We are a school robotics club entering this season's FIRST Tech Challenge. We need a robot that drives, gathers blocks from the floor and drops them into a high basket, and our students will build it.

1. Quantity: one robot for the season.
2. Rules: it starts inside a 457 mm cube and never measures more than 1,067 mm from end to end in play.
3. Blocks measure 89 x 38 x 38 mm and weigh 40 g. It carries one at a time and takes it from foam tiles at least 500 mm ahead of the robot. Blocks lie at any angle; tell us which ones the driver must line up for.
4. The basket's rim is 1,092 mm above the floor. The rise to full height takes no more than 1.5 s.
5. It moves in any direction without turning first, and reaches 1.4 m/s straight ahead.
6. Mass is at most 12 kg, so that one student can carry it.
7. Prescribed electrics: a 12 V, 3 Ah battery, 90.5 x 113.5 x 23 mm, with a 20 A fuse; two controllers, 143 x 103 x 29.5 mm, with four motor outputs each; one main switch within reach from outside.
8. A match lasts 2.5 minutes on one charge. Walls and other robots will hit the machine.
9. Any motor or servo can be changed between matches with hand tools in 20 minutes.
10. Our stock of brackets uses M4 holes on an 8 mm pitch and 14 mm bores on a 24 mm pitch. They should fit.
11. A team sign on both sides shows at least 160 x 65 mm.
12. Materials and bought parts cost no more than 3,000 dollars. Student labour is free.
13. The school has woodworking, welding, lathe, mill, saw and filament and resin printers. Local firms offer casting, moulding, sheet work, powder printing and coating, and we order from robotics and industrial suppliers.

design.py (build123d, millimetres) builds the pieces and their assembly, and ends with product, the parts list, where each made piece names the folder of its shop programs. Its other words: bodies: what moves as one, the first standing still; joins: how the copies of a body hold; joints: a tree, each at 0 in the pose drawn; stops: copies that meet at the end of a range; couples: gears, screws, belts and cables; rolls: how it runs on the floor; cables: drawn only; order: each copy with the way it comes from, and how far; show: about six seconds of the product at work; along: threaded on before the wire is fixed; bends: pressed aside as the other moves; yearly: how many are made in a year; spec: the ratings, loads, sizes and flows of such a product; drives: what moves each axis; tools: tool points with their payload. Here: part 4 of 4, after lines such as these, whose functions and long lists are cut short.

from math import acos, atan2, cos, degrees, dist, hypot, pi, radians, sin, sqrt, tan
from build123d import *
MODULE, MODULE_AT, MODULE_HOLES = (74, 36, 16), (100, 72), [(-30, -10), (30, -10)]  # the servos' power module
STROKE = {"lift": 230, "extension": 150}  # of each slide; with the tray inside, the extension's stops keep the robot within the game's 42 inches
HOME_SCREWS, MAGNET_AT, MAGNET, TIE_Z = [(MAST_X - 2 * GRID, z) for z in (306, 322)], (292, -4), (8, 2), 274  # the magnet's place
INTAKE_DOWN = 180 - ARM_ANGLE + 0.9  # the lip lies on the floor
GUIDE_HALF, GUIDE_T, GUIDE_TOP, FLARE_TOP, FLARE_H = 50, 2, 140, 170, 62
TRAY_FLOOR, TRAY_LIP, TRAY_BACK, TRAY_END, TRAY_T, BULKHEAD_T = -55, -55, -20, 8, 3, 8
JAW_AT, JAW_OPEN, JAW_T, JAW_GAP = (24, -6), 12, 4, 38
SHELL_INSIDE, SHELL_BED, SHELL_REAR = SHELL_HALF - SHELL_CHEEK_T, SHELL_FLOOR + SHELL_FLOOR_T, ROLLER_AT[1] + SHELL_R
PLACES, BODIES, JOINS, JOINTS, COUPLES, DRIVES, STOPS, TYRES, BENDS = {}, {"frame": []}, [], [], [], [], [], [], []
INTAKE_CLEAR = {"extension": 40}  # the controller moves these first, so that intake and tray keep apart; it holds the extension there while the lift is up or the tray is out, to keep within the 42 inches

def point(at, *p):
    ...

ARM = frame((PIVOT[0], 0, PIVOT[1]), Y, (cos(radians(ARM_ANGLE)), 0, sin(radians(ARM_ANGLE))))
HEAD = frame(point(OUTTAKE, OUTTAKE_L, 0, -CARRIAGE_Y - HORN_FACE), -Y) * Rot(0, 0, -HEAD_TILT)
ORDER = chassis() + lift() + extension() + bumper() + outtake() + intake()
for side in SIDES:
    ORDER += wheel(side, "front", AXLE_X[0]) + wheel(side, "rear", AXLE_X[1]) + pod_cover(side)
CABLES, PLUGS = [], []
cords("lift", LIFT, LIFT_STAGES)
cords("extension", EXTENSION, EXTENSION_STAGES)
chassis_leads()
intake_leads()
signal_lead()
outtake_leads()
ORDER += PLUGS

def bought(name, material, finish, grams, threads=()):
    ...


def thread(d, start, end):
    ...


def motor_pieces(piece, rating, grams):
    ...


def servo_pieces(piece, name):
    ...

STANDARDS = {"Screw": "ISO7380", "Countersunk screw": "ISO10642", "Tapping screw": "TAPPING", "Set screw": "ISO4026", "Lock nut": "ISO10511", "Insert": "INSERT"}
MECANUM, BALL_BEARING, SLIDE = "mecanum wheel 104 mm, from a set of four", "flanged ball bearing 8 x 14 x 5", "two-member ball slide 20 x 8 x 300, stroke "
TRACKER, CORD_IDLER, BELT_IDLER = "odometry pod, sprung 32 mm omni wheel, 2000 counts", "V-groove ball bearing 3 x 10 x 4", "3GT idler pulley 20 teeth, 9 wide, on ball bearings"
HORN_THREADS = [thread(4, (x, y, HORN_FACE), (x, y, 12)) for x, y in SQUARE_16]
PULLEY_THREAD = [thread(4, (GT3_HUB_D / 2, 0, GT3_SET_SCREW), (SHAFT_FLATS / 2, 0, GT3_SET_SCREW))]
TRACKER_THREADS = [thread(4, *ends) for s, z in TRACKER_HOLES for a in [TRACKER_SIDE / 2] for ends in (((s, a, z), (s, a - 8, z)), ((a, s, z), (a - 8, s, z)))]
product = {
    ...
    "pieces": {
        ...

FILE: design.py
        "Lift belt": bought("timing belt 624-3GT-9", "rubber", "black rubber", 14),
        "Extension belt": bought("timing belt 669-3GT-9", "rubber", "black rubber", 15),
        **motor_pieces("Drive motor", "19.2:1, 312 rpm, 2.4 N m", 425),
        **motor_pieces("Lift motor", "13.7:1, 435 rpm, 1.83 N m", 425),
        **motor_pieces("Extension motor", "19.2:1, 312 rpm, 2.4 N m", 425),
        "Tracking pod": bought(TRACKER, "aluminium", "black paint", 70, TRACKER_THREADS),
        "Tracking wheel": bought(TRACKER, "rubber", "black rubber", 14),
        "Lift slide outer": bought(SLIDE + str(STROKE["lift"]), "aluminium", "aluminium", 55),
        "Lift slide inner": bought(SLIDE + str(STROKE["lift"]), "aluminium", "aluminium", 45),
        "Extension slide outer": bought(SLIDE + str(STROKE["extension"]) + ", black", "aluminium", "black paint", 55),
        "Extension slide inner": bought(SLIDE + str(STROKE["extension"]) + ", black", "aluminium", "black paint", 45),
        "Cord idler": bought(CORD_IDLER, "steel", "steel", 1),
        "Cord idler ring": bought(CORD_IDLER, "steel", "steel", 0.5),
        "Lift pulley": bought("3GT timing pulley 20 teeth, 9 wide, 8 mm REX bore", "aluminium", "aluminium", 9, PULLEY_THREAD),
        "Extension pulley": bought("3GT timing pulley 40 teeth, 9 wide, 8 mm REX bore", "aluminium", "aluminium", 35, PULLEY_THREAD),
        "Belt idler": bought(BELT_IDLER, "aluminium", "black paint", 6),
        "Belt idler sleeve": bought(BELT_IDLER, "steel", "steel", 2),
        **servo_pieces("Servo", "standard servo 6 V 3 A stall, steel gears, 2.5 N m, 270 degrees"),
        **servo_pieces("Roller servo", "standard continuous servo 6 V 2.5 A stall, 230 rpm, 0.46 N m"),
        "Short servo hub": bought("servo hub 25T with 8 mm shaft, 10 long", "aluminium", "aluminium", 14, HORN_THREADS),
        "Long servo hub": bought("servo hub 25T with 8 mm shaft, 16 long", "aluminium", "aluminium", 15, HORN_THREADS),
        "Whisker": bought("amber rubber tubing 5/16 inch, 60 Shore A, cut to 148", "rubber NR", "#e0c070 rubber", 4.5),
        "Bent whisker": bought("amber rubber tubing 5/16 inch, 60 Shore A, cut to 148", "rubber NR", "#e0c070 rubber", 4.5),
        "Colour sensor": bought("colour and distance sensor 3.3 V, I2C", "ABS", "black plastic", 6),
        "Lip blade": bought("plastic feeler strip 12.7 x 0.25, cut to 129", "PET", "black plastic", 0.6),
        "Control hub": bought("REV Control Hub controller 12 V, 4 motor and 6 servo ports, gyro, Wi-Fi", "ABS", "black plastic", 230),
        "Expansion hub": bought("REV Expansion Hub controller 12 V, 4 motor and 6 servo ports", "ABS", "black plastic", 209),
        "Servo power module": bought("servo power module with RS485 controller, 12 V in, 6 V 15 A out, 6 channels", "ABS", "black plastic", 50, [thread(3, (x, y, 0), (x, y, 7)) for x, y in MODULE_HOLES]),
        "Battery strap": bought("hook-and-loop strap 10 wide, cut to 110", "fabric", "#55575b plastic", 1),
        "Battery": bought("NiMH battery pack 12 V 3000 mAh", "steel", "black plastic", 567),
        "Main switch": bought("rocker switch 12 V DC 30 A, cut-out 30 x 11", "PA6", "black plastic", 9),
        "Fuse holder": bought("in-line fuse holder with blade fuse 20 A", "PVC", "black plastic", 8),
        "Junction": bought("servo lead junction connector, 12 ways", "PA6", "#e0702a plastic", 4, [thread(3, (0, 0, 0), (0, 0, 7))]),
        "Home switch": bought("magnetic limit sensor 3.3 V, 3 mT", "ABS", "grey plastic", 5, [thread(3, (x, z, 0), (x, z, 7)) for x, z in HOME_SCREWS]),
        "Magnet": {"bought": "MAGNET 8x2"},
        "Plug": bought("keyed cable plug", "PA6", "black plastic", 1),
        "Battery plug": bought("XT30 cable plug and socket", "PA6", "yellow plastic", 3),
        "Edge trim": bought("rubber edge trim for 3 mm sheet", "rubber EPDM", "black rubber", 3),
        **{name: bought("cable tie 2.5 x 150, trimmed", "PA6", "black plastic", 0.2) for name in ("Top tie", "Side tie")},
        "Intake tie": bought("cable tie 2.5 x 100", "PA6", "#d8322a plastic", 0.3),
        "Link plug": bought("in-line cable plug and socket, 3 ways", "PA6", "#d8322a plastic", 1),
        "Cable clip": bought("P-clip for 5 mm cable", "PA6", "black plastic", 0.5),
        "Spare plug": bought("XT30 cable plug", "PA6", "yellow plastic", 2),
        "Cable tie": bought("cable tie 2.5 x 150", "PA6", "black plastic", 0.4),
        "Cable wrap": bought("spiral cable wrap 12, cut to 58", "HDPE", "#2f8fe0 plastic", 3),
        "Long cable wrap": bought("spiral cable wrap 12, cut to 130", "HDPE", "#2f8fe0 plastic", 7),
        **{name: {"bought": f"{STANDARDS[kind]} {size}", "finish": "brass" if kind == "Insert" else "zinc steel"} for name in PLACES for kind, _, size in [name.rpartition(" ")] if kind in STANDARDS},
    },
    "bodies": BODIES,
    "joins": JOINS,
    "joints": JOINTS,
    "stops": STOPS,
    "couples": COUPLES,
    "drives": DRIVES,
    "bends": BENDS,
    "rolls": {"along": [-1, 0, 0], "wheels": TYRES + [["forward tracker", "Tracking wheel-2"]]},  # the cross tracker runs along on its own small rollers
    "tools": [
        {"on": "Intake shell-1", "at": point(ARM, GUIDE_TOP + 6, SHELL_BED + 19, 0), "payload_kg": 0.04},
        {"on": "Tray-1", "at": point(HEAD, TRAY_BACK - 19, TRAY_FLOOR + 19, 0), "payload_kg": 0.04},
    ],
    "cables": CABLES,
    "order": ORDER,
    "show": [
        {"move": {"roll": 150, "extension": STROKE["extension"], "intake": INTAKE_DOWN}, "seconds": 1.2},
        {"move": {"roller": -720}, "seconds": 0.7, "steady": True},
        {"move": {"roll": 0, "extension": 0, "intake": 0}, "seconds": 1.2},
        {"move": {"roller": -1440}, "seconds": 0.7, "steady": True},
        {"move": {"jaw": -JAW_OPEN}, "light": True, "seconds": 0.4},
        {"move": INTAKE_CLEAR, "seconds": 0.3},
        {"move": {"lift": STROKE["lift"]}, "seconds": 1.2},
        {"move": {"shoulder": 170, "wrist": 30}, "seconds": 1},
        {"move": {"jaw": 25}, "seconds": 0.4},
    ],
    "spec": {"grams": 9900, "volts": 12},
}
